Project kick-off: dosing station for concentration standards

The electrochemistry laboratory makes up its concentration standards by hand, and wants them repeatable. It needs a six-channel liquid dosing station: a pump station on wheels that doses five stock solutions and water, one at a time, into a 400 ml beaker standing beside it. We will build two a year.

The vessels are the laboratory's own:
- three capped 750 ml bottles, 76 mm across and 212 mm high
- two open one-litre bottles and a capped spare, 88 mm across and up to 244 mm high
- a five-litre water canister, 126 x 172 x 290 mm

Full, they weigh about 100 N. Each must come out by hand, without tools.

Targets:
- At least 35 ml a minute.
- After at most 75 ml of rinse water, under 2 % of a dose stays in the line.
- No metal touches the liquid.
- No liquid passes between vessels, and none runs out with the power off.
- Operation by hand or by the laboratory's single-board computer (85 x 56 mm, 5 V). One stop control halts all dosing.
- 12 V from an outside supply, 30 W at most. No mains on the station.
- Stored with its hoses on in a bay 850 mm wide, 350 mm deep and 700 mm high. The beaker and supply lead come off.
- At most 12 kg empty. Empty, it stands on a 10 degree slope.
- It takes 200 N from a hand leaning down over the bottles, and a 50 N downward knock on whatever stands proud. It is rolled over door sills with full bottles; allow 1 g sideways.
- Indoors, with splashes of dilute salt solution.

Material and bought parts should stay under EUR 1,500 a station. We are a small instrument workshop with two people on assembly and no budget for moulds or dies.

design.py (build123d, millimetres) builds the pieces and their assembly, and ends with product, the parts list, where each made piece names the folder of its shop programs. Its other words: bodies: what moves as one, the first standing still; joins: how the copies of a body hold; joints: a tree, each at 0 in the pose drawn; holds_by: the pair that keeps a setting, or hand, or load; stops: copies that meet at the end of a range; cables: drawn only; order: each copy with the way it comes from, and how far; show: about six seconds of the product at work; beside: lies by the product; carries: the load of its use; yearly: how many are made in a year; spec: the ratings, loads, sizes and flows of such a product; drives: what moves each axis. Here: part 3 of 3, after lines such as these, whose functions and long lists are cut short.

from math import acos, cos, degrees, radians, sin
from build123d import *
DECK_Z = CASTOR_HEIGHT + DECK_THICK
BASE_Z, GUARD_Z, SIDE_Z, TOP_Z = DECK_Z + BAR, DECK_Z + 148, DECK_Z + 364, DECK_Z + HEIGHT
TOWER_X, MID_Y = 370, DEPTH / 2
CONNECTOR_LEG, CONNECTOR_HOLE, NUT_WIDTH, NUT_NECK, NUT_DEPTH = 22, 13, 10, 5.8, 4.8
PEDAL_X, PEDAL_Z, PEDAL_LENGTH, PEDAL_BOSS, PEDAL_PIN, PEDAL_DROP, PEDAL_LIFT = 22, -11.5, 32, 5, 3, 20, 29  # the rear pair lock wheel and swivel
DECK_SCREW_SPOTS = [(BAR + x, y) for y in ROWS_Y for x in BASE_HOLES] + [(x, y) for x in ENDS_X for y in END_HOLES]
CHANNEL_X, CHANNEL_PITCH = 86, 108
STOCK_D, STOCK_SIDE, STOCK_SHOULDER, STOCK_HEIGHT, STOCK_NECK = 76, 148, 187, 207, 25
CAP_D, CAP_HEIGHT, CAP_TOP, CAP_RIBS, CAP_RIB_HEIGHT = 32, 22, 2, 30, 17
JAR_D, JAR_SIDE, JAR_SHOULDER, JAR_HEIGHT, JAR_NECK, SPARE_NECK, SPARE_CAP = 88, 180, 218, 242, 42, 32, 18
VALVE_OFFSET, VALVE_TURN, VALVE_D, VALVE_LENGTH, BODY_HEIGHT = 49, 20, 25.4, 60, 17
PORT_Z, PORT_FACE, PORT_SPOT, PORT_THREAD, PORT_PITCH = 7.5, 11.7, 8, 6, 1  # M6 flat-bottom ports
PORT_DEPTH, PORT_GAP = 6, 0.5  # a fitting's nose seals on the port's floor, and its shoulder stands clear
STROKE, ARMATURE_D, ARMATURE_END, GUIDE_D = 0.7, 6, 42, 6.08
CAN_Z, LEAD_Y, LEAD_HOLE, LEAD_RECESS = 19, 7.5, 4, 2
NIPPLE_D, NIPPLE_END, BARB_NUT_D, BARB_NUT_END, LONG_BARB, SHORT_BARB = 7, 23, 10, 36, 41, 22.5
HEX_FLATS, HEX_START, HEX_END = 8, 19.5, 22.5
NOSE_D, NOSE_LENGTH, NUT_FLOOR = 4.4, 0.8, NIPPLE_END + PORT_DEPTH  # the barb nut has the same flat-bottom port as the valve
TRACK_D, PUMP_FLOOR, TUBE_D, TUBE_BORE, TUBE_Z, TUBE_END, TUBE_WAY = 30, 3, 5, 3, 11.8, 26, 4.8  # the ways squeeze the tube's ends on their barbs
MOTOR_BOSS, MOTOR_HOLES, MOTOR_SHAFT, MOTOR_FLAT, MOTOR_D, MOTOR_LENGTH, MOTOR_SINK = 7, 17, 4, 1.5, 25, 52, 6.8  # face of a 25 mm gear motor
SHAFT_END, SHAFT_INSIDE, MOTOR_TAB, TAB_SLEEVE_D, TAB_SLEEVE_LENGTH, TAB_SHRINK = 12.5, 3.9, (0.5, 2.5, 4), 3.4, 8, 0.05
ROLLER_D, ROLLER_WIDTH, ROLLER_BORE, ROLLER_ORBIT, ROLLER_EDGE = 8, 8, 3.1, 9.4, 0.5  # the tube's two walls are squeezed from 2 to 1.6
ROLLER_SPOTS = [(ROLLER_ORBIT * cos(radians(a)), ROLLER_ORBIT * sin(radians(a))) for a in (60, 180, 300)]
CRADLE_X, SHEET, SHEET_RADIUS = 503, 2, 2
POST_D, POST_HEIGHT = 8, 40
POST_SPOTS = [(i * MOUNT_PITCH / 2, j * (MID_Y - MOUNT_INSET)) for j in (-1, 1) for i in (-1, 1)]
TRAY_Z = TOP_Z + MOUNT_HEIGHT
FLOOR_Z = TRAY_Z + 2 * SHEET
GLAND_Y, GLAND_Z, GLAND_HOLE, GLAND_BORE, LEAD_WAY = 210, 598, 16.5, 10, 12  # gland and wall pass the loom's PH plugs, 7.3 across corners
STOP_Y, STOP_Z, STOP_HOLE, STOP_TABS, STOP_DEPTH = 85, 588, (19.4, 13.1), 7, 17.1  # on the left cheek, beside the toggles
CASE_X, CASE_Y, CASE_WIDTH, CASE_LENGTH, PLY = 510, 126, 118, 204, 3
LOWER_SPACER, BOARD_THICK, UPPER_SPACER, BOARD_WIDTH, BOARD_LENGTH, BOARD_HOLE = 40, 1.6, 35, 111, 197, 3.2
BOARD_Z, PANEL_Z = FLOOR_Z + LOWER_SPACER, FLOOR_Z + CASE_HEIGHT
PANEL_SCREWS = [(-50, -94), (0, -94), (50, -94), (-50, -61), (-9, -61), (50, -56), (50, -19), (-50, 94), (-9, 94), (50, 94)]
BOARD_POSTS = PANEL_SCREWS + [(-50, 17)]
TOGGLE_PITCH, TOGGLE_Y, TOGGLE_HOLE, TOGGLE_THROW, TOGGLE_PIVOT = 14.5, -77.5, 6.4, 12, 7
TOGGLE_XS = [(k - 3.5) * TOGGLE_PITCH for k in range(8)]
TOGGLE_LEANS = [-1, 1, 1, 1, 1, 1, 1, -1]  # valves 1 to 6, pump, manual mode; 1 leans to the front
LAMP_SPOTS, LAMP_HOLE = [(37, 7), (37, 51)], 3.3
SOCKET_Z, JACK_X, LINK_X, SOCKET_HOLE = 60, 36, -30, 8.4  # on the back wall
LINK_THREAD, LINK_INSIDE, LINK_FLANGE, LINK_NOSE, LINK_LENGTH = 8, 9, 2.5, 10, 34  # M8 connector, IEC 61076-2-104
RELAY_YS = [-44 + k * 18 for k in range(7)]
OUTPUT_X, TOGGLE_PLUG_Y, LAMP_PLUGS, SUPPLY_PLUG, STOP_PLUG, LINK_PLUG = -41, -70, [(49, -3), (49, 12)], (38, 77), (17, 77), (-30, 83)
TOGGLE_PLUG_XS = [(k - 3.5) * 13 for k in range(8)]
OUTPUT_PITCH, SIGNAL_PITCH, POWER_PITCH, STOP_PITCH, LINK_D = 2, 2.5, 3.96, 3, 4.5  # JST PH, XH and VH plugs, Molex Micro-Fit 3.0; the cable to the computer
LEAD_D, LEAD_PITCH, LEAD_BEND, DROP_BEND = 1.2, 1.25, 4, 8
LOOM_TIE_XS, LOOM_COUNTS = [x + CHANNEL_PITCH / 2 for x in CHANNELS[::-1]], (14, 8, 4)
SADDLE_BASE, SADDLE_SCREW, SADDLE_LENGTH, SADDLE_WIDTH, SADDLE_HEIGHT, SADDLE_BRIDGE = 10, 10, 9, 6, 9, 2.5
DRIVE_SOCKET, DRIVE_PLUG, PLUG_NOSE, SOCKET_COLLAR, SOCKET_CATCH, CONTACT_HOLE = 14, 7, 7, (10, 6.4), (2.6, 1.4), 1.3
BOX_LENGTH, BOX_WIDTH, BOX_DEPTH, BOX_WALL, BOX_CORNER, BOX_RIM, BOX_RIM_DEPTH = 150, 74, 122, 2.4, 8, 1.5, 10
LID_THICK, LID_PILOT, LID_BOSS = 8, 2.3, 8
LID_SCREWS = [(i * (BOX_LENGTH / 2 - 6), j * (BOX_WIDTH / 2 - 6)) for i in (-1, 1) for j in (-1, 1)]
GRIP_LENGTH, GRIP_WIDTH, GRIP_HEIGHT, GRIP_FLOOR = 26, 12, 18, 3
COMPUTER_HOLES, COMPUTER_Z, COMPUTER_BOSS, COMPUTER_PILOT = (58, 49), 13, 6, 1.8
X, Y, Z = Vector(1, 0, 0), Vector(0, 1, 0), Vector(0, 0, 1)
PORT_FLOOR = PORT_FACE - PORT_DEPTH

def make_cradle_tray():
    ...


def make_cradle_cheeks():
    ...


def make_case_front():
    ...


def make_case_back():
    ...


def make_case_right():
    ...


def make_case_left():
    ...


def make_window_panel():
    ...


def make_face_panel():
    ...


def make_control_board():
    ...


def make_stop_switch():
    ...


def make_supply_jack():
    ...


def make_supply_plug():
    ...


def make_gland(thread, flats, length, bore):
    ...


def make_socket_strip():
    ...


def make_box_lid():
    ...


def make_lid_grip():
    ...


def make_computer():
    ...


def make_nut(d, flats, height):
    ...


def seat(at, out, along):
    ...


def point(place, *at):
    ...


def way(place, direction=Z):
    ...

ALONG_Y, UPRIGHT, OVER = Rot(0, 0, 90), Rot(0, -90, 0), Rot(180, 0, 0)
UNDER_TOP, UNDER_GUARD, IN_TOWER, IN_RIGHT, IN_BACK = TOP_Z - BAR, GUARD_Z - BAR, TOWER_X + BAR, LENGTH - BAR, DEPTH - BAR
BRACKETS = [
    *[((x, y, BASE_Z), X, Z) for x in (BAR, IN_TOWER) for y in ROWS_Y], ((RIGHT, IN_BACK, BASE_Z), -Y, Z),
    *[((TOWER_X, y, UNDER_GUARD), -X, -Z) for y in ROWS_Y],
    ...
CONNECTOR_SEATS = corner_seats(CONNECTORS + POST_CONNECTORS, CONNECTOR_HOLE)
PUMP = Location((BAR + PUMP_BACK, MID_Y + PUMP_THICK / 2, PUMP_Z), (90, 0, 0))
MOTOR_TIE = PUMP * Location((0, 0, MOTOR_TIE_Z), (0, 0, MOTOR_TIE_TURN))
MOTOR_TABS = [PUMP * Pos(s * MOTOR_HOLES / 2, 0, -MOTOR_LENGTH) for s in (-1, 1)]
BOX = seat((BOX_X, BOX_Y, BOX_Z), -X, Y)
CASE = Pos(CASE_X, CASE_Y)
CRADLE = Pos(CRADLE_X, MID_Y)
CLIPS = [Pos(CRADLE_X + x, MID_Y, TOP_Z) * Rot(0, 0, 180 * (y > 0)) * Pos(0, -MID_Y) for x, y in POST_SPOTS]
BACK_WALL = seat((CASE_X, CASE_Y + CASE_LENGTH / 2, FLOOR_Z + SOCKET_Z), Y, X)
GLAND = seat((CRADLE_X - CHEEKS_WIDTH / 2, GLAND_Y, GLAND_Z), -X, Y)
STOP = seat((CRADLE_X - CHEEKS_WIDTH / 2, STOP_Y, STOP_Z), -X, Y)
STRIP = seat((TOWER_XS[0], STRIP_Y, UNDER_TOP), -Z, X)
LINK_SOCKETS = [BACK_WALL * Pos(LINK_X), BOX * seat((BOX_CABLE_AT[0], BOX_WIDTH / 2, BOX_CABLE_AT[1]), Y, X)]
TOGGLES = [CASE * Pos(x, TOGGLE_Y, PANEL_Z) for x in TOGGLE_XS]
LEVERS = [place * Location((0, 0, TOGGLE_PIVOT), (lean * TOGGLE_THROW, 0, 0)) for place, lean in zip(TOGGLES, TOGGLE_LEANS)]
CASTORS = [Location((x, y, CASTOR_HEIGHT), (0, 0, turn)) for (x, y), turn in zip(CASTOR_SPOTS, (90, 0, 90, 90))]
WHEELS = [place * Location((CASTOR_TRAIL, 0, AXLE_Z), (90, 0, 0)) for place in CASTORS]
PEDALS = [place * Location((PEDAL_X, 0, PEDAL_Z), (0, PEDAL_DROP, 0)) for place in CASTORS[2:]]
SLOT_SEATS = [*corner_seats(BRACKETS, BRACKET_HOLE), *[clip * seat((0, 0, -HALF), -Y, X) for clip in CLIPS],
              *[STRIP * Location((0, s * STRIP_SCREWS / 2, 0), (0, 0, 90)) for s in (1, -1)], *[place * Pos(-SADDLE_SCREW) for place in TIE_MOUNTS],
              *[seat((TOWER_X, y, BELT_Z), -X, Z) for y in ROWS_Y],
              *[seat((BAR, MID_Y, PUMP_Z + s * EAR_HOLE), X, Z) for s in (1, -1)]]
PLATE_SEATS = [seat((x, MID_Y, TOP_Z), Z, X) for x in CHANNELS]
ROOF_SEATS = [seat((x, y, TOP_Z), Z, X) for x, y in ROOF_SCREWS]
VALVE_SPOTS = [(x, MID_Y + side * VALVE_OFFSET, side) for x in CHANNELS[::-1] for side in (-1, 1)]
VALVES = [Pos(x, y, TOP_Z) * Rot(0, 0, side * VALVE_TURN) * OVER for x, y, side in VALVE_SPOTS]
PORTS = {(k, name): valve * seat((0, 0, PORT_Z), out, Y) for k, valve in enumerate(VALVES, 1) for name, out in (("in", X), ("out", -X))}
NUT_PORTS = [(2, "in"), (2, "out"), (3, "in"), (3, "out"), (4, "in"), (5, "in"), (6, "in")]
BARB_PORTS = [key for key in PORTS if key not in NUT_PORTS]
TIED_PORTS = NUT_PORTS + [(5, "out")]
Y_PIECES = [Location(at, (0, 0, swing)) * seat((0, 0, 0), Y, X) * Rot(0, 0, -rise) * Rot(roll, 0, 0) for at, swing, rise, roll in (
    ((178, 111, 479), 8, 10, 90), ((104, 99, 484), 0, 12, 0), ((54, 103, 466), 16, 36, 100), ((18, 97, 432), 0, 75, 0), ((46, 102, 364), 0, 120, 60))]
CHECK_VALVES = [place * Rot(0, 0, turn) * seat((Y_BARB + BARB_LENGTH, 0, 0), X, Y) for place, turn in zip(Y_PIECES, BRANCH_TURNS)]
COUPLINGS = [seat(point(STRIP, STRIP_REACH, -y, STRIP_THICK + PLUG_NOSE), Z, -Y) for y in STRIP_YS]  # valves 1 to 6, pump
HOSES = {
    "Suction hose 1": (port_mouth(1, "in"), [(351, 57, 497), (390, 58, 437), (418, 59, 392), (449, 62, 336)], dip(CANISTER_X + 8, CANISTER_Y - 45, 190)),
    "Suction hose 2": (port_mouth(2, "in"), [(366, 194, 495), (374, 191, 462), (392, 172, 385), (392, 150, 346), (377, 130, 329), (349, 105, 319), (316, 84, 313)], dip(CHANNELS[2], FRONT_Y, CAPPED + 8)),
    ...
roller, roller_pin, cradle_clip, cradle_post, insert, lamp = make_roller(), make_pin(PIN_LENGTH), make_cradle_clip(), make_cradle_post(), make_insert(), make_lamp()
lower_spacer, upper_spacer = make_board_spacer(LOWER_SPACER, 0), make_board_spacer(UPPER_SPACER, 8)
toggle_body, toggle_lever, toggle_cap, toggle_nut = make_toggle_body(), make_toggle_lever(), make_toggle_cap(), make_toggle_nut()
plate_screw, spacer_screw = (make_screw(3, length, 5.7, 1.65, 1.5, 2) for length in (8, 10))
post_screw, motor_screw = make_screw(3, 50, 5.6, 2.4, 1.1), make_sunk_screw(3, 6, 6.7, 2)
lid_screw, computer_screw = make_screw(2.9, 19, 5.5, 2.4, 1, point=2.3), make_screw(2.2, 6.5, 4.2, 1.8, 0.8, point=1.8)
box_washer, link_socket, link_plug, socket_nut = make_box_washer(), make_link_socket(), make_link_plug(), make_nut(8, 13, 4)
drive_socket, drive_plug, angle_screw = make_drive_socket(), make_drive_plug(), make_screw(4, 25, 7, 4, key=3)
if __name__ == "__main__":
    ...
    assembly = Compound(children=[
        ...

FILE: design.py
        BOX * Pos(0, 0, COMPUTER_Z) * make_computer(),  # Computer-1
        *[BOX * Pos(0, 0, COMPUTER_Z + BOARD_THICK) * place * computer_screw for place in GridLocations(*COMPUTER_HOLES, 2, 2)],  # Computer screw
        BOX * Pos(0, 0, BOX_DEPTH) * make_box_lid(),  # Box lid-1
        BOX * Pos(*LID_SCREWS[1], BOX_DEPTH + LID_THICK) * make_lid_grip(),  # Lid grip-1
        *[BOX * Pos(x, y, BOX_DEPTH + LID_THICK + GRIP_FLOOR * (k == 1)) * lid_screw for k, (x, y) in enumerate(LID_SCREWS)],  # Lid screw
        *[place * cradle_clip for place in CLIPS],  # Cradle clip
        *[CRADLE * Pos(x, y, TRAY_Z) * insert for x, y in POST_SPOTS],  # Clip insert
        CRADLE * Pos(0, 0, TRAY_Z) * make_cradle_tray(),  # Cradle tray-1
        CRADLE * Pos(0, 0, TRAY_Z + SHEET) * make_cradle_cheeks(),  # Cradle cheeks-1
        *[CRADLE * Pos(x, y, FLOOR_Z) * cradle_post for x, y in POST_SPOTS],  # Cradle post
        *[CRADLE * Pos(x, y, FLOOR_Z + POST_HEIGHT) * post_screw for x, y in POST_SPOTS],  # Post screw
        GLAND * make_gland(16, 19, 24, GLAND_BORE),  # Lead gland-1
        GLAND * Pos(0, 0, -SHEET) * OVER * make_nut(16, 22, 5),  # Lead gland nut-1
        *[CASE * Pos(x, y, FLOOR_Z) * lower_spacer for x, y in BOARD_POSTS],  # Lower spacer
        *[CASE * Pos(x, y, TRAY_Z) * OVER * spacer_screw for x, y in BOARD_POSTS],  # Floor screw
        CASE * Pos(0, 0, BOARD_Z) * make_control_board(),  # Control board-1
        CASE * Pos(*BOARD_POSTS[-1], BOARD_Z + BOARD_THICK) * plate_screw,  # Board screw-1
        *[CASE * Pos(x, y, BOARD_Z + BOARD_THICK) * upper_spacer for x, y in PANEL_SCREWS],  # Upper spacer
        CASE * seat((0, PLY - CASE_LENGTH / 2, FLOOR_Z), -Y, X) * make_case_front(),  # Case front-1
        CASE * seat((0, CASE_LENGTH / 2, FLOOR_Z), -Y, X) * make_case_back(),  # Case back-1
        CASE * seat((-CASE_WIDTH / 2, 0, FLOOR_Z), X, Y) * make_case_left(),  # Case left-1
        CASE * seat((CASE_WIDTH / 2 - PLY, 0, FLOOR_Z), X, Y) * make_case_right(),  # Case right-1
        STOP * make_stop_switch(),  # Stop switch-1
        BACK_WALL * Pos(JACK_X) * make_supply_jack(),  # Supply jack-1
        BACK_WALL * Pos(JACK_X, 0, -PLY) * OVER * socket_nut,  # Jack nut-1
        BACK_WALL * Pos(JACK_X) * make_supply_plug(),  # Supply plug-1
        *[place * link_socket for place in LINK_SOCKETS],  # Link socket
        *[place * Pos(0, 0, -wall) * OVER * socket_nut for place, wall in zip(LINK_SOCKETS, (PLY, BOX_WALL))],  # Link nut
        *[place * link_plug for place in LINK_SOCKETS],  # Link plug
        STRIP * make_socket_strip(),  # Socket strip-1
        *[place * drive_socket for place in COUPLINGS],  # Drive socket
        *[place * drive_plug for place in COUPLINGS],  # Drive plug
        CASE * Pos(0, 0, PANEL_Z) * make_window_panel(),  # Window panel-1
        CASE * Pos(0, 0, PANEL_Z + PLY) * make_face_panel(),  # Face panel-1
        *[CASE * Pos(x, y, PANEL_Z + PLY) * spacer_screw for x, y in PANEL_SCREWS],  # Panel screw
        *[place * toggle_body for place in TOGGLES],  # Toggle body
        *[place * toggle_lever for place in LEVERS],  # Toggle lever
        *[place * toggle_cap for place in LEVERS],  # Toggle cap
        *[place * Pos(0, 0, 2 * PLY) * toggle_nut for place in TOGGLES],  # Toggle nut
        CASE * Pos(*LAMP_SPOTS[0], PANEL_Z - 1) * lamp,  # Manual lamp-1
        CASE * Pos(*LAMP_SPOTS[1], PANEL_Z - 1) * lamp,  # Error lamp-1
    ])


# ---------------------------------------------------------------- product

def copies(name, *numbers):
    return [f"{name}-{k}" for k in numbers]


def every(name, count):
    return copies(name, *range(1, count + 1))


def put(names, out, travel=40):
    return {"put": names if isinstance(names, list) else [names], "from": tuple(out), "travel": travel}


def laid(names, how):
    return {"put": names if isinstance(names, list) else [names], "in_place": how}


def turned_in(name, place):
    return {**put(name, way(place), 10), "turn": {"at": tuple(place.position), "axis": tuple(way(place)), "angle": 90}}


def slot_nuts(*numbers):
    return [turned_in(f"Hammer nut-{k}", SLOT_SEATS[k - 1]) for k in numbers]


def slot_screws(*numbers):
    return [put(f"Slot screw-{k}", way(SLOT_SEATS[k - 1]), 30) for k in numbers]


def brackets(*numbers):
    return [step for k in numbers for step in (
        *slot_nuts(2 * k - 1, 2 * k), put(f"Corner bracket-{k}", (BRACKETS[k - 1][1] + BRACKETS[k - 1][2]).normalized(), 15), *slot_screws(2 * k - 1, 2 * k))]


def connector_screws(*numbers):
    return [put(f"Connector screw-{n}", way(CONNECTOR_SEATS[n - 1]), 10) for k in numbers for n in (2 * k - 1, 2 * k)]


def fitting(key):
    """The copy that screws into a valve's port, and the one that carries its hose."""
    if key in NUT_PORTS:
        return f"Port nipple-{NUT_PORTS.index(key) + 1}", f"Barb nut-{NUT_PORTS.index(key) + 1}"
    return (f"Port barb-{BARB_PORTS.index(key) + 1}",) * 2


def valve_steps(k):
    return [{"group": f"valve {k}", "steps": [
                put([f"Valve body-{k}", f"Valve can-{k}", f"Armature-{k}"], Z),
                *[put(name, way(PORTS[k, end]), 12) for end in ("in", "out") for name in dict.fromkeys(fitting((k, end)))]]}]


def castor(k):
    """The copies of castor k: plate, fork, wheel, and the pedal of a locking one."""
    return [f"Castor {name}-{k}" for name in ("plate", "fork", "wheel")] if k < 3 else [f"Locking castor {name}-{k - 2}" for name in ("plate", "fork", "wheel", "pedal")]


def lifted_in(name, over):
    """A bottle passes over its guard rail and under the valves, and is let down into its holder."""
    return {"put": [name], "path": [(0, 0, GUARD_Z - DECK_Z + 1), tuple(over * 130)]}


def pushed_on(k):
    """A Y-piece takes its duckbill, and goes into its hose stem first; one that lies behind a valve comes round it."""
    name, axis = f"branch {k}", way(Y_PIECES[k - 1], X)
    return [{"group": name, "steps": [put(f"Y piece-{k}", Z), put(f"Check valve-{k}", way(CHECK_VALVES[k - 1]), 10)]},
            {"put": [f"@{name}"], "path": [tuple(axis * 14), (60, 0, -40), (0, -150, 0)]} if k in (1, 3) else put(f"@{name}", axis, 14)]


def pumping(turns, seconds):
    """The rotor runs on to so many turns; its rollers run back on the tube."""
    rollers = -360 * turns * (ROLLER_ORBIT + ROLLER_D / 2) / (ROLLER_D / 2)
    return {"move": {"pump": 360 * turns, **{f"roller {k}": rollers for k in (1, 2, 3)}}, "seconds": seconds, "steady": True}


def headings(points):
    steps = [(b - a).normalized() for a, b in zip(points, points[1:])]
    return [steps[0], *[(a + b).normalized() for a, b in zip(steps, steps[1:])], steps[-1]]


def cable(d, finish, points, first, last):
    points = [Vector(p) for p in points]
    ways = [first, *headings(points)[1:-1], last]
    return {"d": d, "finish": finish, "through": [["frame", tuple(p), tuple(w)] for p, w in zip(points, ways)]}


def lane(points, number):
    """The way of one lead among the sixteen places of the loom."""
    points, across, out = [Vector(p) for p in points], Z, []
    for p, heading in zip(points, headings(points)):
        across = (across - heading * across.dot(heading)).normalized()
        out.append(p + (across * (number % 4 - 1.5) + heading.cross(across) * (number // 4 - 1.5)) * LEAD_D * 1.1)
    return out


def pad(x, y):
    return Vector(CASE_X + x, CASE_Y + y, BOARD_Z + BOARD_THICK)


LOOM = [(464, GLAND_Y, GLAND_Z), (454, GLAND_Y, GLAND_Z), (408, GLAND_Y, GLAND_Z), (401, GLAND_Y, GLAND_Z - 1), (390, 208, 580), (392, 200, 558)]


def bend(radius, angles):
    """Points of a bend that starts downward, as (sideways, down)."""
    return [(radius * (1 - cos(radians(a))), radius * sin(radians(a))) for a in angles]


def contact(k, side, height):
    return point(COUPLINGS[k - 1], side * SIGNAL_PITCH, 0, height)


def loom_lead(k, pole):
    """One of the two leads from output k to the socket for valve k, or for the pump (7)."""
    number, side = 2 * k - 1 + pole, pole - 0.5
    start = pad(OUTPUT_X, RELAY_YS[k - 1] + side * OUTPUT_PITCH)
    rise = [start + (2, 3, 16)] + [Vector(start.X + 7 + k + side * 1.4, y, GLAND_Z + 2 * side) for y in (start.Y + 18, GLAND_Y - 13) if start.Y < GLAND_Y - 45]
    fan = contact(k, side, DRIVE_SOCKET + 20) * 0.8 + Vector(LOOM[-1]) * 0.2
    return cable(LEAD_D, "blue plastic", [start, *rise, *lane(LOOM, number), fan, contact(k, side, DRIVE_SOCKET + 4), contact(k, side, DRIVE_SOCKET), contact(k, side, PLUG_NOSE)], Z, -Z)


def trunk(k, side):
    """The way of one of drive k's leads through its ties. Pairs lie two to a row: the pump's and valve 6's on top, valve 1's alone at the bottom."""
    row, across = (7 - k) // 2, 0 if k == 1 else -1 if k % 2 else 1
    start = Vector(0, MID_Y + (across + side) * LEAD_PITCH, UNDER_TOP - SADDLE_HEIGHT - (row + 0.5) * LEAD_PITCH)
    ahead = [(22, 3, 8), (CHANNEL_PITCH / 2, 0, 5), (CHANNEL_PITCH / 2, 0, 12)]  # before the last tie it sags under valve 2's hose
    through = [(10, 0, 2), (5, 0, 0.5), (0, 0, 0), (-5, 0, 0.5), (-10, 0, 2)]
    return [start + (x + run, back, -sag) for x, first in zip(LOOM_TIE_XS[:max(k // 2, 1)], ahead) for run, back, sag in (first, *through)]


def drive_lead(k, pole):
    """One of the two leads that valve k, or the pump (7), has to its plug. A front valve's hang in a swag; a rear valve's turn up at once, over the bottle's way."""
    side = pole - 0.5
    x, y, row = VALVE_SPOTS[min(k, 6) - 1]
    plug, tied = [contact(k, side, height) for height in (PLUG_NOSE, -DRIVE_PLUG, -DRIVE_PLUG - 3)], trunk(k, side)
    toward = Vector(tied[0].X - plug[0].X, tied[0].Y - plug[0].Y).normalized()
    start = [*plug, *[plug[-1] + toward * out - Z * down for out, down in bend(DROP_BEND, (45, 90))], *tied]
    if k == 7:
        drop = [Vector(p) + Z * 2 * side for p in ((112, 122, 474), (76, 127, 461), (55, 131, 455))]
        gripped = [point(MOTOR_TIE, side * LEAD_PITCH, MOTOR_D / 2 + LEAD_PITCH / 2 + lift, z) for lift, z in ((3, 10), (0.5, 4), (0, 0), (0.3, -4), (0.6, -11), (0.6, -34))]
        back = gripped[-1].X - MOTOR_TABS[pole].position.X
        loop = [point(MOTOR_TABS[pole], back * up / (2 * DROP_BEND), up, -TAB_SLEEVE_LENGTH - 3 - out) for up, out in bend(DROP_BEND - 1, (180, 135, 90, 45, 0))]
        soldered = [point(MOTOR_TABS[pole], 0, 0, -z) for z in (TAB_SLEEVE_LENGTH, MOTOR_TAB[2])]
        return cable(LEAD_D, "blue plastic", [*start, *drop, *gripped, *loop, *soldered], -Z, -Y)
    valve, across, potting = VALVES[k - 1], -row * side * 1.4, VALVE_LENGTH - LEAD_RECESS
    if row > 0:
        tail = [tied[-1] + (-12, 4, -6), *[point(valve, across, LEAD_Y + out, potting + down) for out, down in ((22, -10), (11, -0.7), *bend(LEAD_BEND, (120, 90, 60, 30, 0)))]]
    else:
        swag = [(138, 37, 470), (90, 14, 450), (47, 6, 445)] if k > 1 else [(32, 39, 469), (19, 17, 451)]
        tail = [*[Vector(x + u, y + v + 3 * side, z) for u, v, z in swag], *[point(valve, across + u, LEAD_Y + v, potting + down) for u, v, down in ((10, -6, 13), (2, -1.5, 9), (0, 0, 0))]]
    return cable(LEAD_D, "blue plastic", [*start, *tail], -Z, Z)


def under_panel(x, y, depth):
    return Vector(CASE_X + x, CASE_Y + y, PANEL_Z - depth)


def toggle_lead(k, side):
    """Looped once beside its toggle, so that the panel lifts far enough to pull the plugs."""
    x = TOGGLE_XS[k] + (5.6 if TOGGLE_XS[k] < 0 else -5.6) + 0.55 * side
    loop = [under_panel(x, y, depth) for y, depth in ((-84, 20), (-89, 12), (-82, 4), (-63, 4), (-56, 12), (-62, 20))]
    return cable(1, "grey plastic", [point(TOGGLES[k], 0, 2.35 * side, -14), *loop, pad(TOGGLE_PLUG_XS[k] + side * SIGNAL_PITCH / 2, TOGGLE_PLUG_Y)], -Z, -Z)


def lamp_lead(k, side):
    (x, y), (u, v), apart = LAMP_SPOTS[k], LAMP_PLUGS[k], side * SIGNAL_PITCH / 2
    loop = [under_panel(*spot, 12 + 3 * k + 0.6 * side) for spot in ((x, y + 12), (x - 7, y + 20), (x - 14, y + 10), (x - 6, v + 8), (u - 3, v + 1))]
    return cable(1, "grey plastic", [under_panel(x + apart, y, 5), *loop, pad(u + apart, v)], -Z, -Z)

def wall_lead(x, inward, plug, side, finish):
    u, v = plug[0] + side * POWER_PITCH / 2, plug[1]
    loop = [under_panel(x, v - 8, 15), under_panel((x + u) / 2, v - 15, 9), under_panel(u, v - 7, 3), under_panel(u, v, 10)]
    return cable(1.6, finish, [point(BACK_WALL, x, 0, -inward), *loop, pad(u, v)], -Y, -Z)


def stop_lead(side):
    u, v = STOP_PLUG[0] + side * STOP_PITCH / 2, STOP_PLUG[1]
    run = [under_panel(x - 1.2 * side, y + 1.2 * side, depth) for x, y, depth in ((-46, -37, 16), (-41, -26, 7), (-30, -6, 3), (8, 50, 4))]
    return cable(1.6, "black plastic", [*[point(STOP, side * STOP_TABS / 2, 0, -STOP_DEPTH - on) for on in (0, 5)], *run, under_panel(u, v - 2, 14), pad(u, v)], X, -Z)


# Supply rails
#   12 V, 6 A from an outside supply: red lead, jack, plug J1 (JST VH), fast fuse F1 (2.5 A; a dose takes 1 A, with the pump stalled 1.7 A), and diode D1 against a reversed plug.
#   12 V switched: through the stop switch on J2 (Micro-Fit, 5 A; neither plug fits the other's header) to the seven relay coils and contacts, so the stop cuts every drive. A1 reads this rail:
#     when it falls, A1 drops its outputs, voids the dose and lights the error lamp, and nothing starts again until all toggles have been off.
#   5 V, 2 A: step-down module U1, for the computer (0.6 A).
#   5 V, 0.05 A: the controller module A1's own regulator, for its logic, the toggles' pull-ups and the two panel lamps.
# Valves 1 to 6 (0.24 A each): transistors Q1 to Q6, relays K1 to K6, plugs J11 to J16, a blue pair of 0.22 mm2 and a coupling each.
#   Each relay is fed through the break contact of the next higher one, so only one valve can be open, whatever the toggles or the computer ask, and no vessel siphons into another.
# Pump motor (0.3 A; stalled 1 A cold, 0.75 A hot): transistor Q7, relay K7, resettable fuse F2 against a shorted lead, plug J17, a blue pair, a coupling, and shunt R9 (0.47 ohm) in its return.
#   A1 reads the shunt on its input A0. From 0.1 s after a start, over 0.55 A (a jam) or under 0.05 A (a broken lead, F2 tripped) for 0.1 s opens K7, voids the dose and lights the error lamp.
#   A1 runs the pump only while a valve is open. Doses are timed, and calibrated by weight: the drives have no brakes or encoders.
# Toggles: inputs of A1, plugs J21 to J28. Lamps: outputs of A1, plugs D2 and D3. Computer (5 V, and a serial pair at 3.3 V): J3, two M8 sockets, black cable.
CABLES = [
    *[lead(k, pole) for lead in (loom_lead, drive_lead) for k in range(1, 8) for pole in (0, 1)],
    *[toggle_lead(k, side) for k in range(8) for side in (-1, 1)],
    *[lamp_lead(k, side) for k in range(2) for side in (-1, 1)],
    *[wall_lead(JACK_X + 2 * side, 13, SUPPLY_PLUG, side, finish) for side, finish in ((-1, "red plastic"), (1, "black plastic"))],
    *[stop_lead(side) for side in (-1, 1)],
    cable(2.4, "grey plastic", [*[pad(*LINK_PLUG) + step for step in ((0, 0, 0), (0, 0, 8), (0, 3, 15.5))], point(LINK_SOCKETS[0], 0, 0, -LINK_INSIDE)], Z, Y),
    cable(LINK_D, "black rubber", [point(LINK_SOCKETS[0], 0, 0, LINK_LENGTH), (484, 287, 562), (502, 272, 440), (522, 218, 290), (533, 201, 249), (552, 188, 234), (568, 177, 251), (561, 168, 296),
                                   *[point(LINK_SOCKETS[1], 0, 0, LINK_LENGTH + z) for z in (20, 0)]], Y, Z),
    cable(2.4, "grey plastic", [point(LINK_SOCKETS[1], 0, 0, -LINK_INSIDE), point(BOX, 40, 2, 52), point(BOX, 22, -20, 42), point(BOX, 18, -24, COMPUTER_Z + BOARD_THICK + 8)], Z, X),
    cable(5, "#b3202a rubber", [point(BACK_WALL, JACK_X, 0, 26), (558, 276, 582), (583, 282, 550), (627, 282, 502), (664, 282, 471), (701, 282, 458), (760, 292, 410), (790, 300, 300), (800, 300, 120), (812, 270, 20), (820, 190, 2.5)], Y, -Y),
]

PROFILE = {"material": "aluminium 6063-T6", "finish": "anodised aluminium"}
BLACK_SHEET = {"material": "aluminium 5052-H32", "finish": "#1b1b1b paint"}
BIRCH = {"material": "plywood", "finish": "maple"}
WHITE, BLACK, NATURAL, GREY = "white plastic", "black plastic", "#dcdcd2 plastic", "#5c5e62 plastic"
MADE = {
    **dict.fromkeys(("Base rail", "End rail", "Guard rail", "Cross rail", "Top rail", "Side rail", "Gantry rail", "Tower post", "Short post", "Gantry post"), PROFILE),
    **dict.fromkeys(("Deck", "Case front", "Case back", "Case left", "Case right", "Face panel", "Valve cover"), BIRCH),
    **dict.fromkeys(("Cradle tray", "Cradle cheeks"), BLACK_SHEET),
    "Bottle ring": {"material": "PVC", "finish": GREY},
    "Ring spacer": {"material": "PETG", "finish": WHITE},
    "Bottle clip": {"material": "PETG", "finish": GREY},
    "Canister bar": {"material": "aluminium 5052-H32", "finish": "aluminium"},
    "Valve cover spacer": {"material": "acetal (POM)", "finish": BLACK},
    "Valve plate": {"material": "phenolic laminate", "finish": "#33302b plastic"},
    "Pump casing": {"material": "acetal (POM)", "finish": BLACK},
    "Pump cover": {"material": "acrylic", "finish": "clear"},
    "Pump rotor": {"material": "stainless steel 303", "finish": "stainless steel"},
    "Roller": {"material": "acetal (POM)", "finish": WHITE},
    "Cradle clip": {"material": "PA12", "finish": NATURAL},
    "Cradle post": {"material": "acetal (POM)", "finish": BLACK},
    "Window panel": {"material": "acrylic", "finish": "dark grey glass"},
    "Control board": {"material": "FR4", "finish": "green plastic"},
    "Computer box": {"material": "PETG", "finish": "#c2ae1e plastic"},
    "Box lid": {"material": "acrylic", "finish": "clear"},
    "Lid grip": {"material": "PETG", "finish": "light grey plastic"},
    "Socket strip": {"material": "PETG", "finish": GREY},
    "Box angle": {"material": "aluminium 5052-H32", "finish": "aluminium"},
}
STANDARD = {
    "Castor screw": "WOOD 3.5x10", "Deck screw": "WOOD 3.5x22", "Connector screw": "ISO4026 M4x5", "Slot screw": "ISO7380 M4x8", "Holder screw": "TAPPING 3.9x22",
    "Plate screw": "ISO7380 M3x8", "Cover screw": "ISO7380 M3x10", "Cover insert": "INSERT M3x6", "Cover dowel": "ISO2338 3x10", "Motor screw": "ISO10642 M3x6", "Rotor screw": "ISO4026 M2.5x3",
    "Roller pin": "ISO2338 3x12", "Pump screw": "ISO7380 M4x10", "Valve cover screw": "ISO7380 M4x25", "Box screw": "ISO7380 M4x12", "Box washer": "ISO7089 M4", "Box nut": "ISO4032 M4", "Computer screw": "TAPPING 2.2x6.5",
    "Lid screw": "TAPPING 2.9x19", "Clip insert": "INSERT M3x6", "Floor screw": "ISO7380 M3x10", "Board screw": "ISO7380 M3x8",
    "Jack nut": "ISO4035 M8x1", "Link nut": "ISO4035 M8x1", "Bearing inner ring": "BEARING 684", "Bearing outer ring": "BEARING 684", "Stop switch": "SWITCH rocker", "Supply jack": "JACK 5.5x2.1",
}


def bought(name, material, finish, grams=None, threads=(), **more):
    return {"bought": name, "material": material, "finish": finish, **({"grams": grams} if grams else {}), **({"threads": list(threads)} if threads else {}), **more}


def thread(male, d, pitch, z0, z1, x=0, y=0):
    return {"male": male, "d": d, "pitch": pitch, "from": [x, y, z0], "to": [x, y, z1]}


PORT_MALE = thread(True, PORT_THREAD, PORT_PITCH, PORT_FACE + PORT_GAP, PORT_FLOOR)
CONNECTOR_THREADS = [thread(False, 4, 0.7, -0.5, -NUT_DEPTH, CONNECTOR_HOLE), {"male": False, "d": 4, "pitch": 0.7, "from": [-0.5, 0, CONNECTOR_HOLE], "to": [-NUT_DEPTH, 0, CONNECTOR_HOLE]}]
VALVE = "solenoid isolation valve, Bio-Chem 100T size, 2-way, normally closed, 12 V 2.9 W, PTFE, vacuum to 2 bar at either port, M6 flat-bottom ports"
CASTOR, TOGGLE, MOTOR = "swivel castor 35 mm, 20 kg", "miniature toggle switch on-off 3 A", "gear motor 25 mm, 12 V 4 W, 45:1, 100 rpm"
LOCKING, COUPLING = "swivel castor 35 mm with total-lock brake, 20 kg", "wire connector JST SM, 2-way, 3 A, keyed plug and panel-lock socket"
BOUGHT = {
    "Castor plate": bought(CASTOR, "steel", "zinc steel", 24), "Castor fork": bought(CASTOR, "steel", "zinc steel", 26), "Castor wheel": bought(CASTOR, "PA6", BLACK, 15),
    "Locking castor plate": bought(LOCKING, "steel", "zinc steel", 24), "Locking castor fork": bought(LOCKING, "steel", "zinc steel", 32),
    "Locking castor wheel": bought(LOCKING, "PA6", BLACK, 15), "Locking castor pedal": bought(LOCKING, "steel", "zinc steel", 9),
    "Corner bracket": bought("die-cast corner bracket 20 x 20, slot 6", "aluminium A380", "grey aluminium"),
    "Inner connector": bought("inner corner connector, slot 6", "zinc", "zinc", threads=CONNECTOR_THREADS),
    "Post connector": bought("inner corner connector with outside bend, slot 6", "zinc", "zinc", threads=CONNECTOR_THREADS),
    "Hammer nut": bought("hammer nut M4, slot 6", "steel", "zinc steel", threads=[thread(False, 4, 0.7, -0.5, -NUT_DEPTH)]),
    "Plate nut": bought("hammer nut M3, slot 6", "steel", "zinc steel", threads=[thread(False, 3, 0.5, -0.5, -NUT_DEPTH)]),
    "Stock bottle": bought("narrow-neck bottle 750 ml, GL25", "LDPE", "#e6e4df plastic", threads=[thread(True, STOCK_NECK, 3.5, STOCK_SHOULDER + 4, STOCK_HEIGHT)]),
    "Stock cap": bought("vented screw cap GL25 with hose port", "PP", "#d9bd0b plastic", threads=[thread(False, STOCK_NECK, 3.5, 0, CAP_HEIGHT - CAP_TOP)]),
    "Wide bottle": bought("wide-neck bottle 1 litre", "HDPE", "#d5d4c8 plastic"),
    "Spare bottle": bought("bottle 1 litre, GL32", "HDPE", "#d5d4c8 plastic", threads=[thread(True, SPARE_NECK, 4, JAR_HEIGHT - SPARE_CAP, JAR_HEIGHT)]),
    "Spare cap": bought("screw cap GL32", "PP", NATURAL, threads=[thread(False, SPARE_NECK, 4, 0, SPARE_CAP)]),
    "Canister": bought("canister 5 litres", "HDPE", "#cfcdc2 plastic"),
    "Canister band": bought("hook-and-loop cable tie 10 x 750", "PA6", BLACK),
    "Beaker": bought("beaker 400 ml, low form", "glass", "clear", prop=True),
    "Valve body": bought(VALVE, "PTFE", WHITE, threads=[{"male": False, "d": PORT_THREAD, "pitch": PORT_PITCH, "from": [s * PORT_FACE, 0, PORT_Z], "to": [s * PORT_FLOOR, 0, PORT_Z]} for s in (1, -1)]),
    "Valve can": bought(VALVE, "stainless steel 430", "stainless steel", 122), "Armature": bought(VALVE, "stainless steel 430", "stainless steel"),
    "Valve tie": bought("cable tie 4.6 x 250", "PA6", WHITE), "Rail tie": bought("cable tie 4.6 x 150", "PA6", WHITE),
    "Can band": bought("cable tie 2.5 x 140", "PA6", BLACK), "Hose tie": bought("cable tie 2.5 x 100", "PA6", BLACK), "Motor tie": bought("cable tie 2.5 x 200", "PA6", BLACK),
    "Tie mount": bought("screw-on mount for cable ties, M4, slot 6", "PA6", NATURAL), **{f"Loom tie {k}": bought("cable tie 2.5 x 100", "PA6", WHITE) for k in (1, 2, 3)},
    "Port nipple": bought("double nipple, M6 flat-bottom", "PP", WHITE, threads=[PORT_MALE, thread(True, PORT_THREAD, PORT_PITCH, HEX_END, NUT_FLOOR)]),
    "Barb nut": bought("hose barb 4 mm, M6 flat-bottom female", "PP", BLACK, threads=[thread(False, PORT_THREAD, PORT_PITCH, NIPPLE_END, NUT_FLOOR)]),
    "Port barb": bought("hose barb 4 mm, M6 flat-bottom", "PP", NATURAL, threads=[PORT_MALE]),
    "Y piece": bought("hose Y-piece 4 mm", "PP", NATURAL), "Tube joiner": bought("hose reducer 4 to 3 mm, with two collars", "PP", NATURAL),
    "Check valve": bought("duckbill check valve 2.5 mm, flanged, opens at 1 kPa", "silicone", "#e4e0cf rubber"),
    **{name: bought("silicone hose 4 x 6", "silicone", "#c4c2ac rubber") for name in HOSES},
    "Pump tube": bought("silicone pump tube 3 x 5", "silicone", "#e4e0cf rubber", tube=TUBE_D),
    "Gear motor": bought(MOTOR, "steel", "zinc steel", 88, [thread(False, 3, 0.5, 0, -5, y=s * MOTOR_HOLES / 2) for s in (1, -1)]), "Motor shaft": bought(MOTOR, "steel", "steel"),
    "Motor sleeve": bought("heat-shrink sleeve 25", "PVC", "#14573f plastic"), "Tab sleeve": bought("heat-shrink sleeve 3.2", "PVC", BLACK),
    "Computer": bought("single-board computer Raspberry Pi 3 B, 5 V 3 W, with a 3.3 V serial port", "FR4", "green plastic", 50),
    "Lead gland": bought("cable gland M16 x 1.5", "PA6", "light grey plastic", threads=[thread(True, 16, 1.5, 0, -8)]),
    "Lead gland nut": bought("gland nut M16 x 1.5", "PA6", "light grey plastic", threads=[thread(False, 16, 1.5, 0, 5)]),
    "Link socket": bought("panel socket M8, 4-pole, keyed, 4 A", "brass", "nickel", 6, [thread(True, LINK_THREAD, 1, 0, -LINK_INSIDE), thread(True, LINK_THREAD, 1, LINK_FLANGE, LINK_NOSE)]),
    "Link plug": bought("moulded cable plug M8, 4-pole, keyed, 4 A", "TPU", BLACK, 6, [thread(False, LINK_THREAD, 1, LINK_FLANGE + 1, LINK_NOSE)]),
    "Drive socket": bought(COUPLING, "PA6", BLACK), "Drive plug": bought(COUPLING, "PA6", BLACK),
    "Lower spacer": bought("hexagon spacer M3 x 40, female", "PA6", BLACK, threads=[thread(False, 3, 0.5, 0, 10), thread(False, 3, 0.5, LOWER_SPACER, LOWER_SPACER - 10)]),
    "Upper spacer": bought("hexagon spacer M3 x 35, with stud", "PA6", BLACK, threads=[thread(True, 3, 0.5, 0, -8), thread(False, 3, 0.5, UPPER_SPACER, UPPER_SPACER - 10)]),
    "Post screw": bought("pan head screw DIN 7985 M3 x 50", "steel", "zinc steel", threads=[thread(True, 3, 0.5, 0, -50)]),
    "Panel screw": {"bought": "ISO7380 M3x10", "finish": "blackened steel"}, "Angle screw": {"bought": "ISO4762 M4x25", "finish": "zinc steel"},
    "Supply plug": bought("barrel plug 5.5 x 2.1, 12 V 6 A", "PVC", BLACK, 5),
    "Toggle body": bought(TOGGLE, "PA6", BLACK, 4, [thread(True, 6, 0.75, 0, 9.5)]), "Toggle lever": bought(TOGGLE, "brass", "chrome"),
    "Toggle cap": bought("lever cap for miniature toggle", "TPE", BLACK),
    "Toggle nut": bought("dress nut M6 x 0.75", "PA6", BLACK, threads=[thread(False, 6, 0.75, 0, 5)]),
    "Manual lamp": {"bought": "LED 3", "finish": "red plastic"}, "Error lamp": {"bought": "LED 3", "finish": "#4a0d0d plastic"},
}

SIX, THREE, FOUR, EIGHT = range(1, 7), range(1, 4), range(1, 5), range(1, 9)
HOSE_ENDS = {
    **{f"Suction hose {k}": [fitting((k, "in"))[1]] for k in SIX},
    **{f"Outlet hose {k}": [fitting((k, "out"))[1], f"Y piece-{max(k - 1, 1)}"] for k in SIX},
    **{f"Link hose {k}": copies("Y piece", k, k + 1) for k in FOUR},
    "Pump inlet hose": ["Y piece-5", "Tube joiner-1"], "Delivery hose": ["Tube joiner-2"], "Pump tube": copies("Tube joiner", 1, 2)}
TIED_HOSES = [*[f"{'Suction' if end == 'in' else 'Outlet'} hose {k}-1" for k, end in TIED_PORTS], "Pump inlet hose-1", "Delivery hose-1"]
PUMP_AXIS = tuple(way(PUMP))
CHASE_TURNS = 150
FIRST_CLIP_NUT = 2 * len(BRACKETS) + 1
CLIP_NUTS, STRIP_NUTS, SADDLE_NUTS, BELT_NUTS = (range(FIRST_CLIP_NUT + first, FIRST_CLIP_NUT + end) for first, end in ((0, 4), (4, 6), (6, 9), (9, 11)))

product = {
    "name": "Six-channel liquid dosing station",
    "yearly": 2,
    "pieces": {**{name: {"folder": name.lower().replace(" ", "_"), **piece} for name, piece in MADE.items()}, **{name: {"bought": size, **({"finish": "zinc steel"} if size.startswith("ISO7380") else {})} for name, size in STANDARD.items()}, **BOUGHT},
    "bodies": {
        "frame": ["Deck-1"],
        **{f"armature {k}": [f"Armature-{k}"] for k in SIX},
        "rotor": ["Motor shaft-1", "Pump rotor-1", "Rotor screw-1", "Bearing inner ring-1", *every("Roller pin", 3)],
        **{f"roller {k}": [f"Roller-{k}"] for k in THREE},
        **{f"lever {k}": [f"Toggle lever-{k}", f"Toggle cap-{k}"] for k in EIGHT},
        **{f"fork {k}": [castor(k)[1]] for k in FOUR},
        **{f"wheel {k}": [castor(k)[2]] for k in FOUR},
        **{f"pedal {k}": [castor(k)[3]] for k in (3, 4)}},
    "joins": [
        *[[f"Bottle ring-{k}", f"Ring spacer-{k}", "glue"] for k in THREE],
        *[[name, "Deck-1", "rests"] for name in (*every("Stock bottle", 3), *every("Wide bottle", 2), "Spare bottle-1", "Canister-1")],
        *[[f"{name}-{k}", f"Valve can-{k}", "tie"] for k in SIX for name in ("Valve tie", "Can band")],
        *[[f"Valve tie-{k}", f"Valve plate-{3 - (k - 1) // 2}", "tie"] for k in SIX],
        ["Rail tie-1", "Gantry rail-1", "tie"], ["Motor tie-1", "Gear motor-1", "tie"],
        ["Canister band-1", "Canister-1", "tie"],
        *[[f"Loom tie {k}-1", f"Tie mount-{k}", "tie"] for k in THREE],
        # Hoses and the pump tube are stretched over barbs
        *[[f"{hose}-1", end, "press"] for hose, ends in HOSE_ENDS.items() for end in ends],
        *[[f"Check valve-{k}", f"Y piece-{k}", "press"] for k in range(1, 6)],
        *[[f"Hose tie-{k}", hose, "tie"] for k, hose in enumerate(TIED_HOSES, 1)],
        *[[name, "Pump rotor-1", "press"] for name in (*every("Roller pin", 3), "Bearing inner ring-1")],
        *[[name, "Pump casing-1", "press"] for name in every("Cover dowel", 2)],
        *[[name, "Gear motor-1", "press"] for name in ("Motor sleeve-1", *every("Tab sleeve", 2))],  # shrunk on
        ["Rotor screw-1", "Pump rotor-1", "glue"],  # thread locker
        # Inserts are knurled, and melted in
        *[[f"Clip insert-{k}", f"Cradle clip-{k}", "press"] for k in FOUR], *[[name, "Pump casing-1", "press"] for name in every("Cover insert", 3)],
        *[[f"Case {a}-1", f"Case {b}-1", "glue"] for a in ("front", "back") for b in ("left", "right")],
        ["Face panel-1", "Window panel-1", "glue"],
        *[[f"{name} lamp-1", "Window panel-1", "glue"] for name in ("Manual", "Error")],
        *[[f"Toggle cap-{k}", f"Toggle lever-{k}", "press"] for k in EIGHT],
        ["Stop switch-1", "Cradle cheeks-1", "snap"],
        *[[f"Drive socket-{k}", other, "snap"] for k in range(1, 8) for other in ("Socket strip-1", f"Drive plug-{k}")],
        ["Supply plug-1", "Supply jack-1", "press"]],  # held by the jack's contact spring
    "joints": [
        *[{"name": f"valve {k}", "type": "slide", "on": "frame", "moves": f"armature {k}", "at": tuple(point(place, 0, 0, CAN_Z)), "axis": (0, 0, -1), "range": [0, STROKE]} for k, place in enumerate(VALVES, 1)],
        {"name": "pump", "type": "hinge", "on": "frame", "moves": "rotor", "at": tuple(PUMP.position), "axis": PUMP_AXIS},
        *[{"name": f"roller {k}", "type": "hinge", "on": "rotor", "moves": f"roller {k}", "at": tuple(point(PUMP, x, y, TUBE_Z)), "axis": PUMP_AXIS} for k, (x, y) in enumerate(ROLLER_SPOTS, 1)],
        *[{"name": f"toggle {k}", "type": "hinge", "on": "frame", "moves": f"lever {k}", "at": tuple(point(place, 0, 0, TOGGLE_PIVOT)), "axis": (-lean, 0, 0), "range": [0, 2 * TOGGLE_THROW],
           "holds_by": [f"Toggle body-{k}", f"Toggle lever-{k}"]} for k, place, lean in zip(EIGHT, TOGGLES, TOGGLE_LEANS)],
        *[{"name": f"swivel {k}", "type": "hinge", "on": "frame", "moves": f"fork {k}", "at": tuple(point(place, 0, 0, -7)), "axis": (0, 0, 1),
           **({"holds_by": castor(k)[:2]} if k > 2 else {})} for k, place in enumerate(CASTORS, 1)],
        *[{"name": f"wheel {k}", "type": "hinge", "on": f"fork {k}", "moves": f"wheel {k}", "at": tuple(place.position), "axis": tuple(way(place, -Z)),
           **({"holds_by": castor(k)[2:]} if k > 2 else {})} for k, place in enumerate(WHEELS, 1)],
        *[{"name": f"pedal {k}", "type": "hinge", "on": f"fork {k}", "moves": f"pedal {k}", "at": tuple(place.position), "axis": tuple(way(place, -Y)), "range": [0, PEDAL_LIFT],
           "holds_by": castor(k)[1::2]} for k, place in enumerate(PEDALS, 3)]],
    "stops": [
        *[{"joint": f"valve {k}", "at": at, "between": [f"Armature-{k}", f"{name}-{k}"]} for k in SIX for at, name in ((0, "Valve body"), (STROKE, "Valve can"))],
        *[{"joint": f"pedal {k}", "at": at, "between": [castor(k)[3], castor(k)[part]]} for k in (3, 4) for at, part in ((0, 2), (PEDAL_LIFT, 1))],
        *[{"joint": f"toggle {k}", "at": at, "between": [f"Toggle lever-{k}", f"Toggle body-{k}"]} for k in EIGHT for at in (0, 2 * TOGGLE_THROW)]],
    "drives": [
        # The pull of a valve's solenoid is an estimate: such a valve is sold by the pressure that it switches
        *[{"joint": f"valve {k}", "by": [f"Valve can-{k}", f"Armature-{k}"], "rated": 6, "peak": 8, "speed": 50} for k in SIX],
        {"joint": "pump", "by": ["Gear motor-1", "Motor shaft-1"], "rated": 0.15, "peak": 0.5, "speed": 600}],
    "cables": CABLES,
    "order": [
        put("Deck-1", Z),
        *[put(castor(k), -Z, 20) for k in FOUR], put(every("Castor screw", 16), -Z, 15),
        put(every("Base rail", 2), Z), put(every("Post connector", 2), X),
        {"group": "left end", "steps": [put("End rail-1", Z), put("Inner connector-1", -Y, 50), put("Inner connector-2", Y, 50)]}, put("@left end", -X),
        {"group": "right end", "steps": [put("End rail-2", Z), put(copies("Inner connector", 3, 5), -Y, 50), put("Inner connector-4", Y, 50)]}, put("@right end", X),
        *connector_screws(1, 2, 3, 4), put(every("Deck screw", len(DECK_SCREW_SPOTS)), Z, 35),
        put(every("Tower post", 4) + every("Short post", 2), Z), *connector_screws(5, 13, 14), *brackets(1, 2, 3, 4, 5),
        {"group": "side rail", "steps": [put("Side rail-1", Z), put("Inner connector-6", -Y, 30), put("Inner connector-7", Y, 30)]}, put("@side rail", Z, 130), *brackets(18, 19), *connector_screws(6, 7),
        {"group": "guard", "steps": [put("Cross rail-1", Z), put(copies("Inner connector", 8, 10), -Y, 50), put(copies("Inner connector", 9, 11), Y, 50), put(every("Guard rail", 2), X, 30)]},
        put("@guard", Z), *connector_screws(8, 9, 10, 11), *brackets(6, 7),
        put("Box angle-1", -X, 40), put(every("Angle screw", 2), Z, 35), put(copies("Box washer", 3, 4), -Z, 15), put(copies("Box nut", 3, 4), -Z, 15),
        put(copies("Cross rail", 2, 3), Z), put(every("Top rail", 2), Z), *brackets(*range(8, 16)),
        put("Gantry post-1", Z), *brackets(16), {"group": "gantry", "steps": [put("Gantry rail-1", Z), put("Inner connector-12", -X, 50)]}, put("@gantry", Z),
        put(copies("Gantry post", 2, 3), Z), *brackets(20, 21), put(copies("Gantry rail", 2, 3), Z), *brackets(*range(22, 26)),
        *connector_screws(12), *brackets(17), laid("Rail tie-1", "tied"), *slot_nuts(*SADDLE_NUTS), put(every("Tie mount", 3), -Z, 10), *slot_screws(*SADDLE_NUTS),
        *slot_nuts(*STRIP_NUTS), {"put": ["Socket strip-1"], "path": [(0, 0, -30), (60, 0, 0), (0, 150, 0)]}, *slot_screws(*STRIP_NUTS),
        *slot_nuts(*BELT_NUTS), put("Canister bar-1", -X, 15), *slot_screws(*BELT_NUTS),
        put(every("Ring spacer", 3), Y, 20), put(every("Bottle ring", 3), Y, 10), put(every("Bottle clip", 3), -Y, 8),
        put(copies("Holder screw", 1, 2, 3), -Y, 35), put(copies("Holder screw", 4, 5, 6), Y, 35),
        {"group": "pump", "steps": [
            put("Pump casing-1", -Y), put(every("Cover insert", 3) + every("Cover dowel", 2), -Y, 12),
            put(["Gear motor-1", "Motor shaft-1"], Y, 20), put("Motor sleeve-1", Y, 30), put(every("Tab sleeve", 2), Y, 10), put(every("Motor screw", 2), -Y, 25),
            {"group": "rotor", "steps": [put("Pump rotor-1", -Y), put(every("Roller pin", 3), -Y, 15), put(["Bearing inner ring-1", "Bearing outer ring-1"], -Y, 10)]},
            put("@rotor", -Y, 20), put("Rotor screw-1", X, 35),
            {"group": "tube", "steps": [put("Pump tube-1", -Y), put(every("Tube joiner", 2), X, 12)]}, put("@tube", -Y, 15), put(every("Roller", 3), -Y, 15),
            put("Pump cover-1", -Y, 10), put(every("Cover screw", 3), -Y, 15)]},
        *slot_nuts(len(SLOT_SEATS) - 1, len(SLOT_SEATS)), put("@pump", X, 30), put(every("Pump screw", 2), X, 15),
        *[turned_in(f"Plate nut-{k}", place) for k, place in enumerate(PLATE_SEATS, 1)], put(every("Valve plate", 3), Z, 20), put(every("Plate screw", 3), Z, 15),
        *[step for k in SIX for step in (*valve_steps(k), {"put": [f"@valve {k}"], "path": [(0, 0, -40), (0, 130 * VALVE_SPOTS[k - 1][2], 0)]})], laid(every("Valve tie", 6), "tied"), laid(every("Can band", 6), "tied"),
        {"group": "computer box", "steps": [put("Computer box-1", -X), put("Link socket-2", -Z, 12), put("Link nut-2", Z, 10)]},
        put("@computer box", -X, 30), put(every("Box screw", 2), X, 15), put(every("Box washer", 2), -X, 130), put(every("Box nut", 2), -X, 130),
        put("Computer-1", -X, 125), put(every("Computer screw", 4), -X, 125), put("Box lid-1", -X, 20), put("Lid grip-1", -X, 15), put(every("Lid screw", 4), -X, 35),
        *slot_nuts(*CLIP_NUTS), put(every("Cradle clip", 4), Z), put(every("Clip insert", 4), Z, 10), *slot_screws(*CLIP_NUTS),
        {"group": "panel", "steps": [put("Window panel-1", Z), put("Face panel-1", Z, 10), put(["Manual lamp-1", "Error lamp-1"], -Z, 10),
                                     *[step for k, lever in enumerate(LEVERS, 1) for step in (
                                         {"put": [f"Toggle body-{k}", f"Toggle lever-{k}"], "path": [(0, 0, -9.6), tuple(way(lever) * -15)]},
                                         {"put": [f"Toggle nut-{k}"], "path": [(0, 0, 3.6), tuple(way(lever) * 15)]}, put(f"Toggle cap-{k}", way(lever), 12))]]},
        {"group": "walls", "steps": [
            put("Case back-1", Y), put(["Supply jack-1", "Link socket-1"], Y, 20), put(["Jack nut-1", "Link nut-1"], -Y, 20),
            put(["Case left-1", "Case right-1"], -Y, 20), put("Case front-1", -Y, 20)]},
        # The box is wired and shut on the bench: its loom hangs out of the gland and ends in the seven sockets
        {"group": "control box", "steps": [
            put("Cradle tray-1", Z), put("Cradle cheeks-1", Z, 50), put("Lead gland-1", -X, 15), put("Lead gland nut-1", X, 15), put("Stop switch-1", -X, 25),
            put(every("Lower spacer", len(BOARD_POSTS)), Z), put(every("Floor screw", len(BOARD_POSTS)), -Z, 15), put("Control board-1", Z, 60), put("Board screw-1", Z, 15),
            put("@walls", Z, 90), put(every("Upper spacer", len(PANEL_SCREWS)), Z, 50), put("@panel", Z, 30), put(every("Panel screw", len(PANEL_SCREWS)), Z, 15)]},
        put("@control box", Z, 20), put(every("Cradle post", 4), Z, 90), put(every("Post screw", 4), Z, 100), put("Supply plug-1", Y, 15),
        put("Link plug-1", Y, 12), put("Link plug-2", -Z, 12), put(every("Drive socket", 7), Z, 20), put(every("Drive plug", 7), -Z, 20),
        laid([*[f"Loom tie {k}-1" for k in THREE], "Motor tie-1"], "tied"),
        # The vessels go into the finished station, and come out the same way
        {"group": "spare", "steps": [put("Spare bottle-1", Z), put("Spare cap-1", Z, 25)]}, *[lifted_in(name, Y) for name in (*every("Wide bottle", 2), "@spare")],
        *[lifted_in(name, -Y) for name in every("Stock bottle", 3)], put(every("Stock cap", 3), Z, 25),
        {"put": ["Canister-1"], "path": [[0, 0, 25], [25, 0, 0], [0, -220, 0]]}, laid("Canister band-1", "tied"), put("Beaker-1", Z),
        # The hoses are soft: each is pushed on its barb and hangs as it will
        *[step for k, hose in zip((5, 4, 3, 2, 1), ("Pump inlet hose", *[f"Link hose {n}" for n in (4, 3, 2, 1)]))
          for step in (laid(f"{hose}-1", "threaded"), *pushed_on(k))],
        *[laid(f"{hose}-1", "threaded") for hose in HOSES if hose.startswith(("Suction", "Outlet", "Delivery"))], laid(every("Hose tie", len(TIED_HOSES)), "tied"),
        *[turned_in(f"Hammer nut-{len(SLOT_SEATS) + k}", place) for k, place in enumerate(ROOF_SEATS, 1)],
        put(every("Valve cover spacer", len(ROOF_SEATS)), Z, 15), put("Valve cover-1", Z), put(every("Valve cover screw", len(ROOF_SEATS)), Z, 35)],
    # One standard: a dose from each of five bottles, then canister water, which carries them into the beaker and rinses the line.
    "show": [
        {"move": {"toggle 1": 2 * TOGGLE_THROW}, "seconds": 0.1},
        *[step for turn, k in enumerate((2, 3, 4, 5, 6), 1) for step in (
            {"move": {f"toggle {k}": 2 * TOGGLE_THROW, f"valve {k}": STROKE, "toggle 7": 2 * TOGGLE_THROW}, "seconds": 0.1}, pumping(turn, 0.6),
            {"move": {f"toggle {k}": 0, f"valve {k}": 0, "toggle 7": 0}, "seconds": 0.1})],
        {"move": {"toggle 1": 0, "valve 1": STROKE, "toggle 7": 2 * TOGGLE_THROW}, "seconds": 0.1}, pumping(5 + CHASE_TURNS, 2.9),
        {"move": {"toggle 1": 2 * TOGGLE_THROW, "valve 1": 0, "toggle 7": 0}, "seconds": 0.1}],
    "carries": [{"on": ["Deck-1"], "newtons": 100}],
    "beside": ["Beaker-1"],
    "spec": {
        "grams": 10400,
        "volts": 12, "watts": 30,
        "loads": [{"joint": "pump", "newton_metres": 0.5}, {"in": "Valve body-1", "bar": 1}, *[{"on": name, "newtons": 200, "way": [0, 0, -1]} for name in ("Valve cover-1", "Gantry rail-2")],
                  *[{"on": name, "newtons": 50, "way": [0, 0, -1]} for name in ("Computer box-1", "Pump casing-1", "Valve plate-1", "Bottle ring-1")]],  # stalled motor, 1 bar in a valve, a leaning hand, knocks
        "flows": [{"of": "water", "bar": 1, "in": tuple(point(PORTS[k, "in"], 0, 0, PORT_FACE)), "out": tuple(point(PORTS[k, "out"], 0, 0, PORT_FACE)),
                   "open": {f"valve {k}": STROKE}, "shut": {f"valve {k}": 0}, "bore": 1.5} for k in SIX]},
}
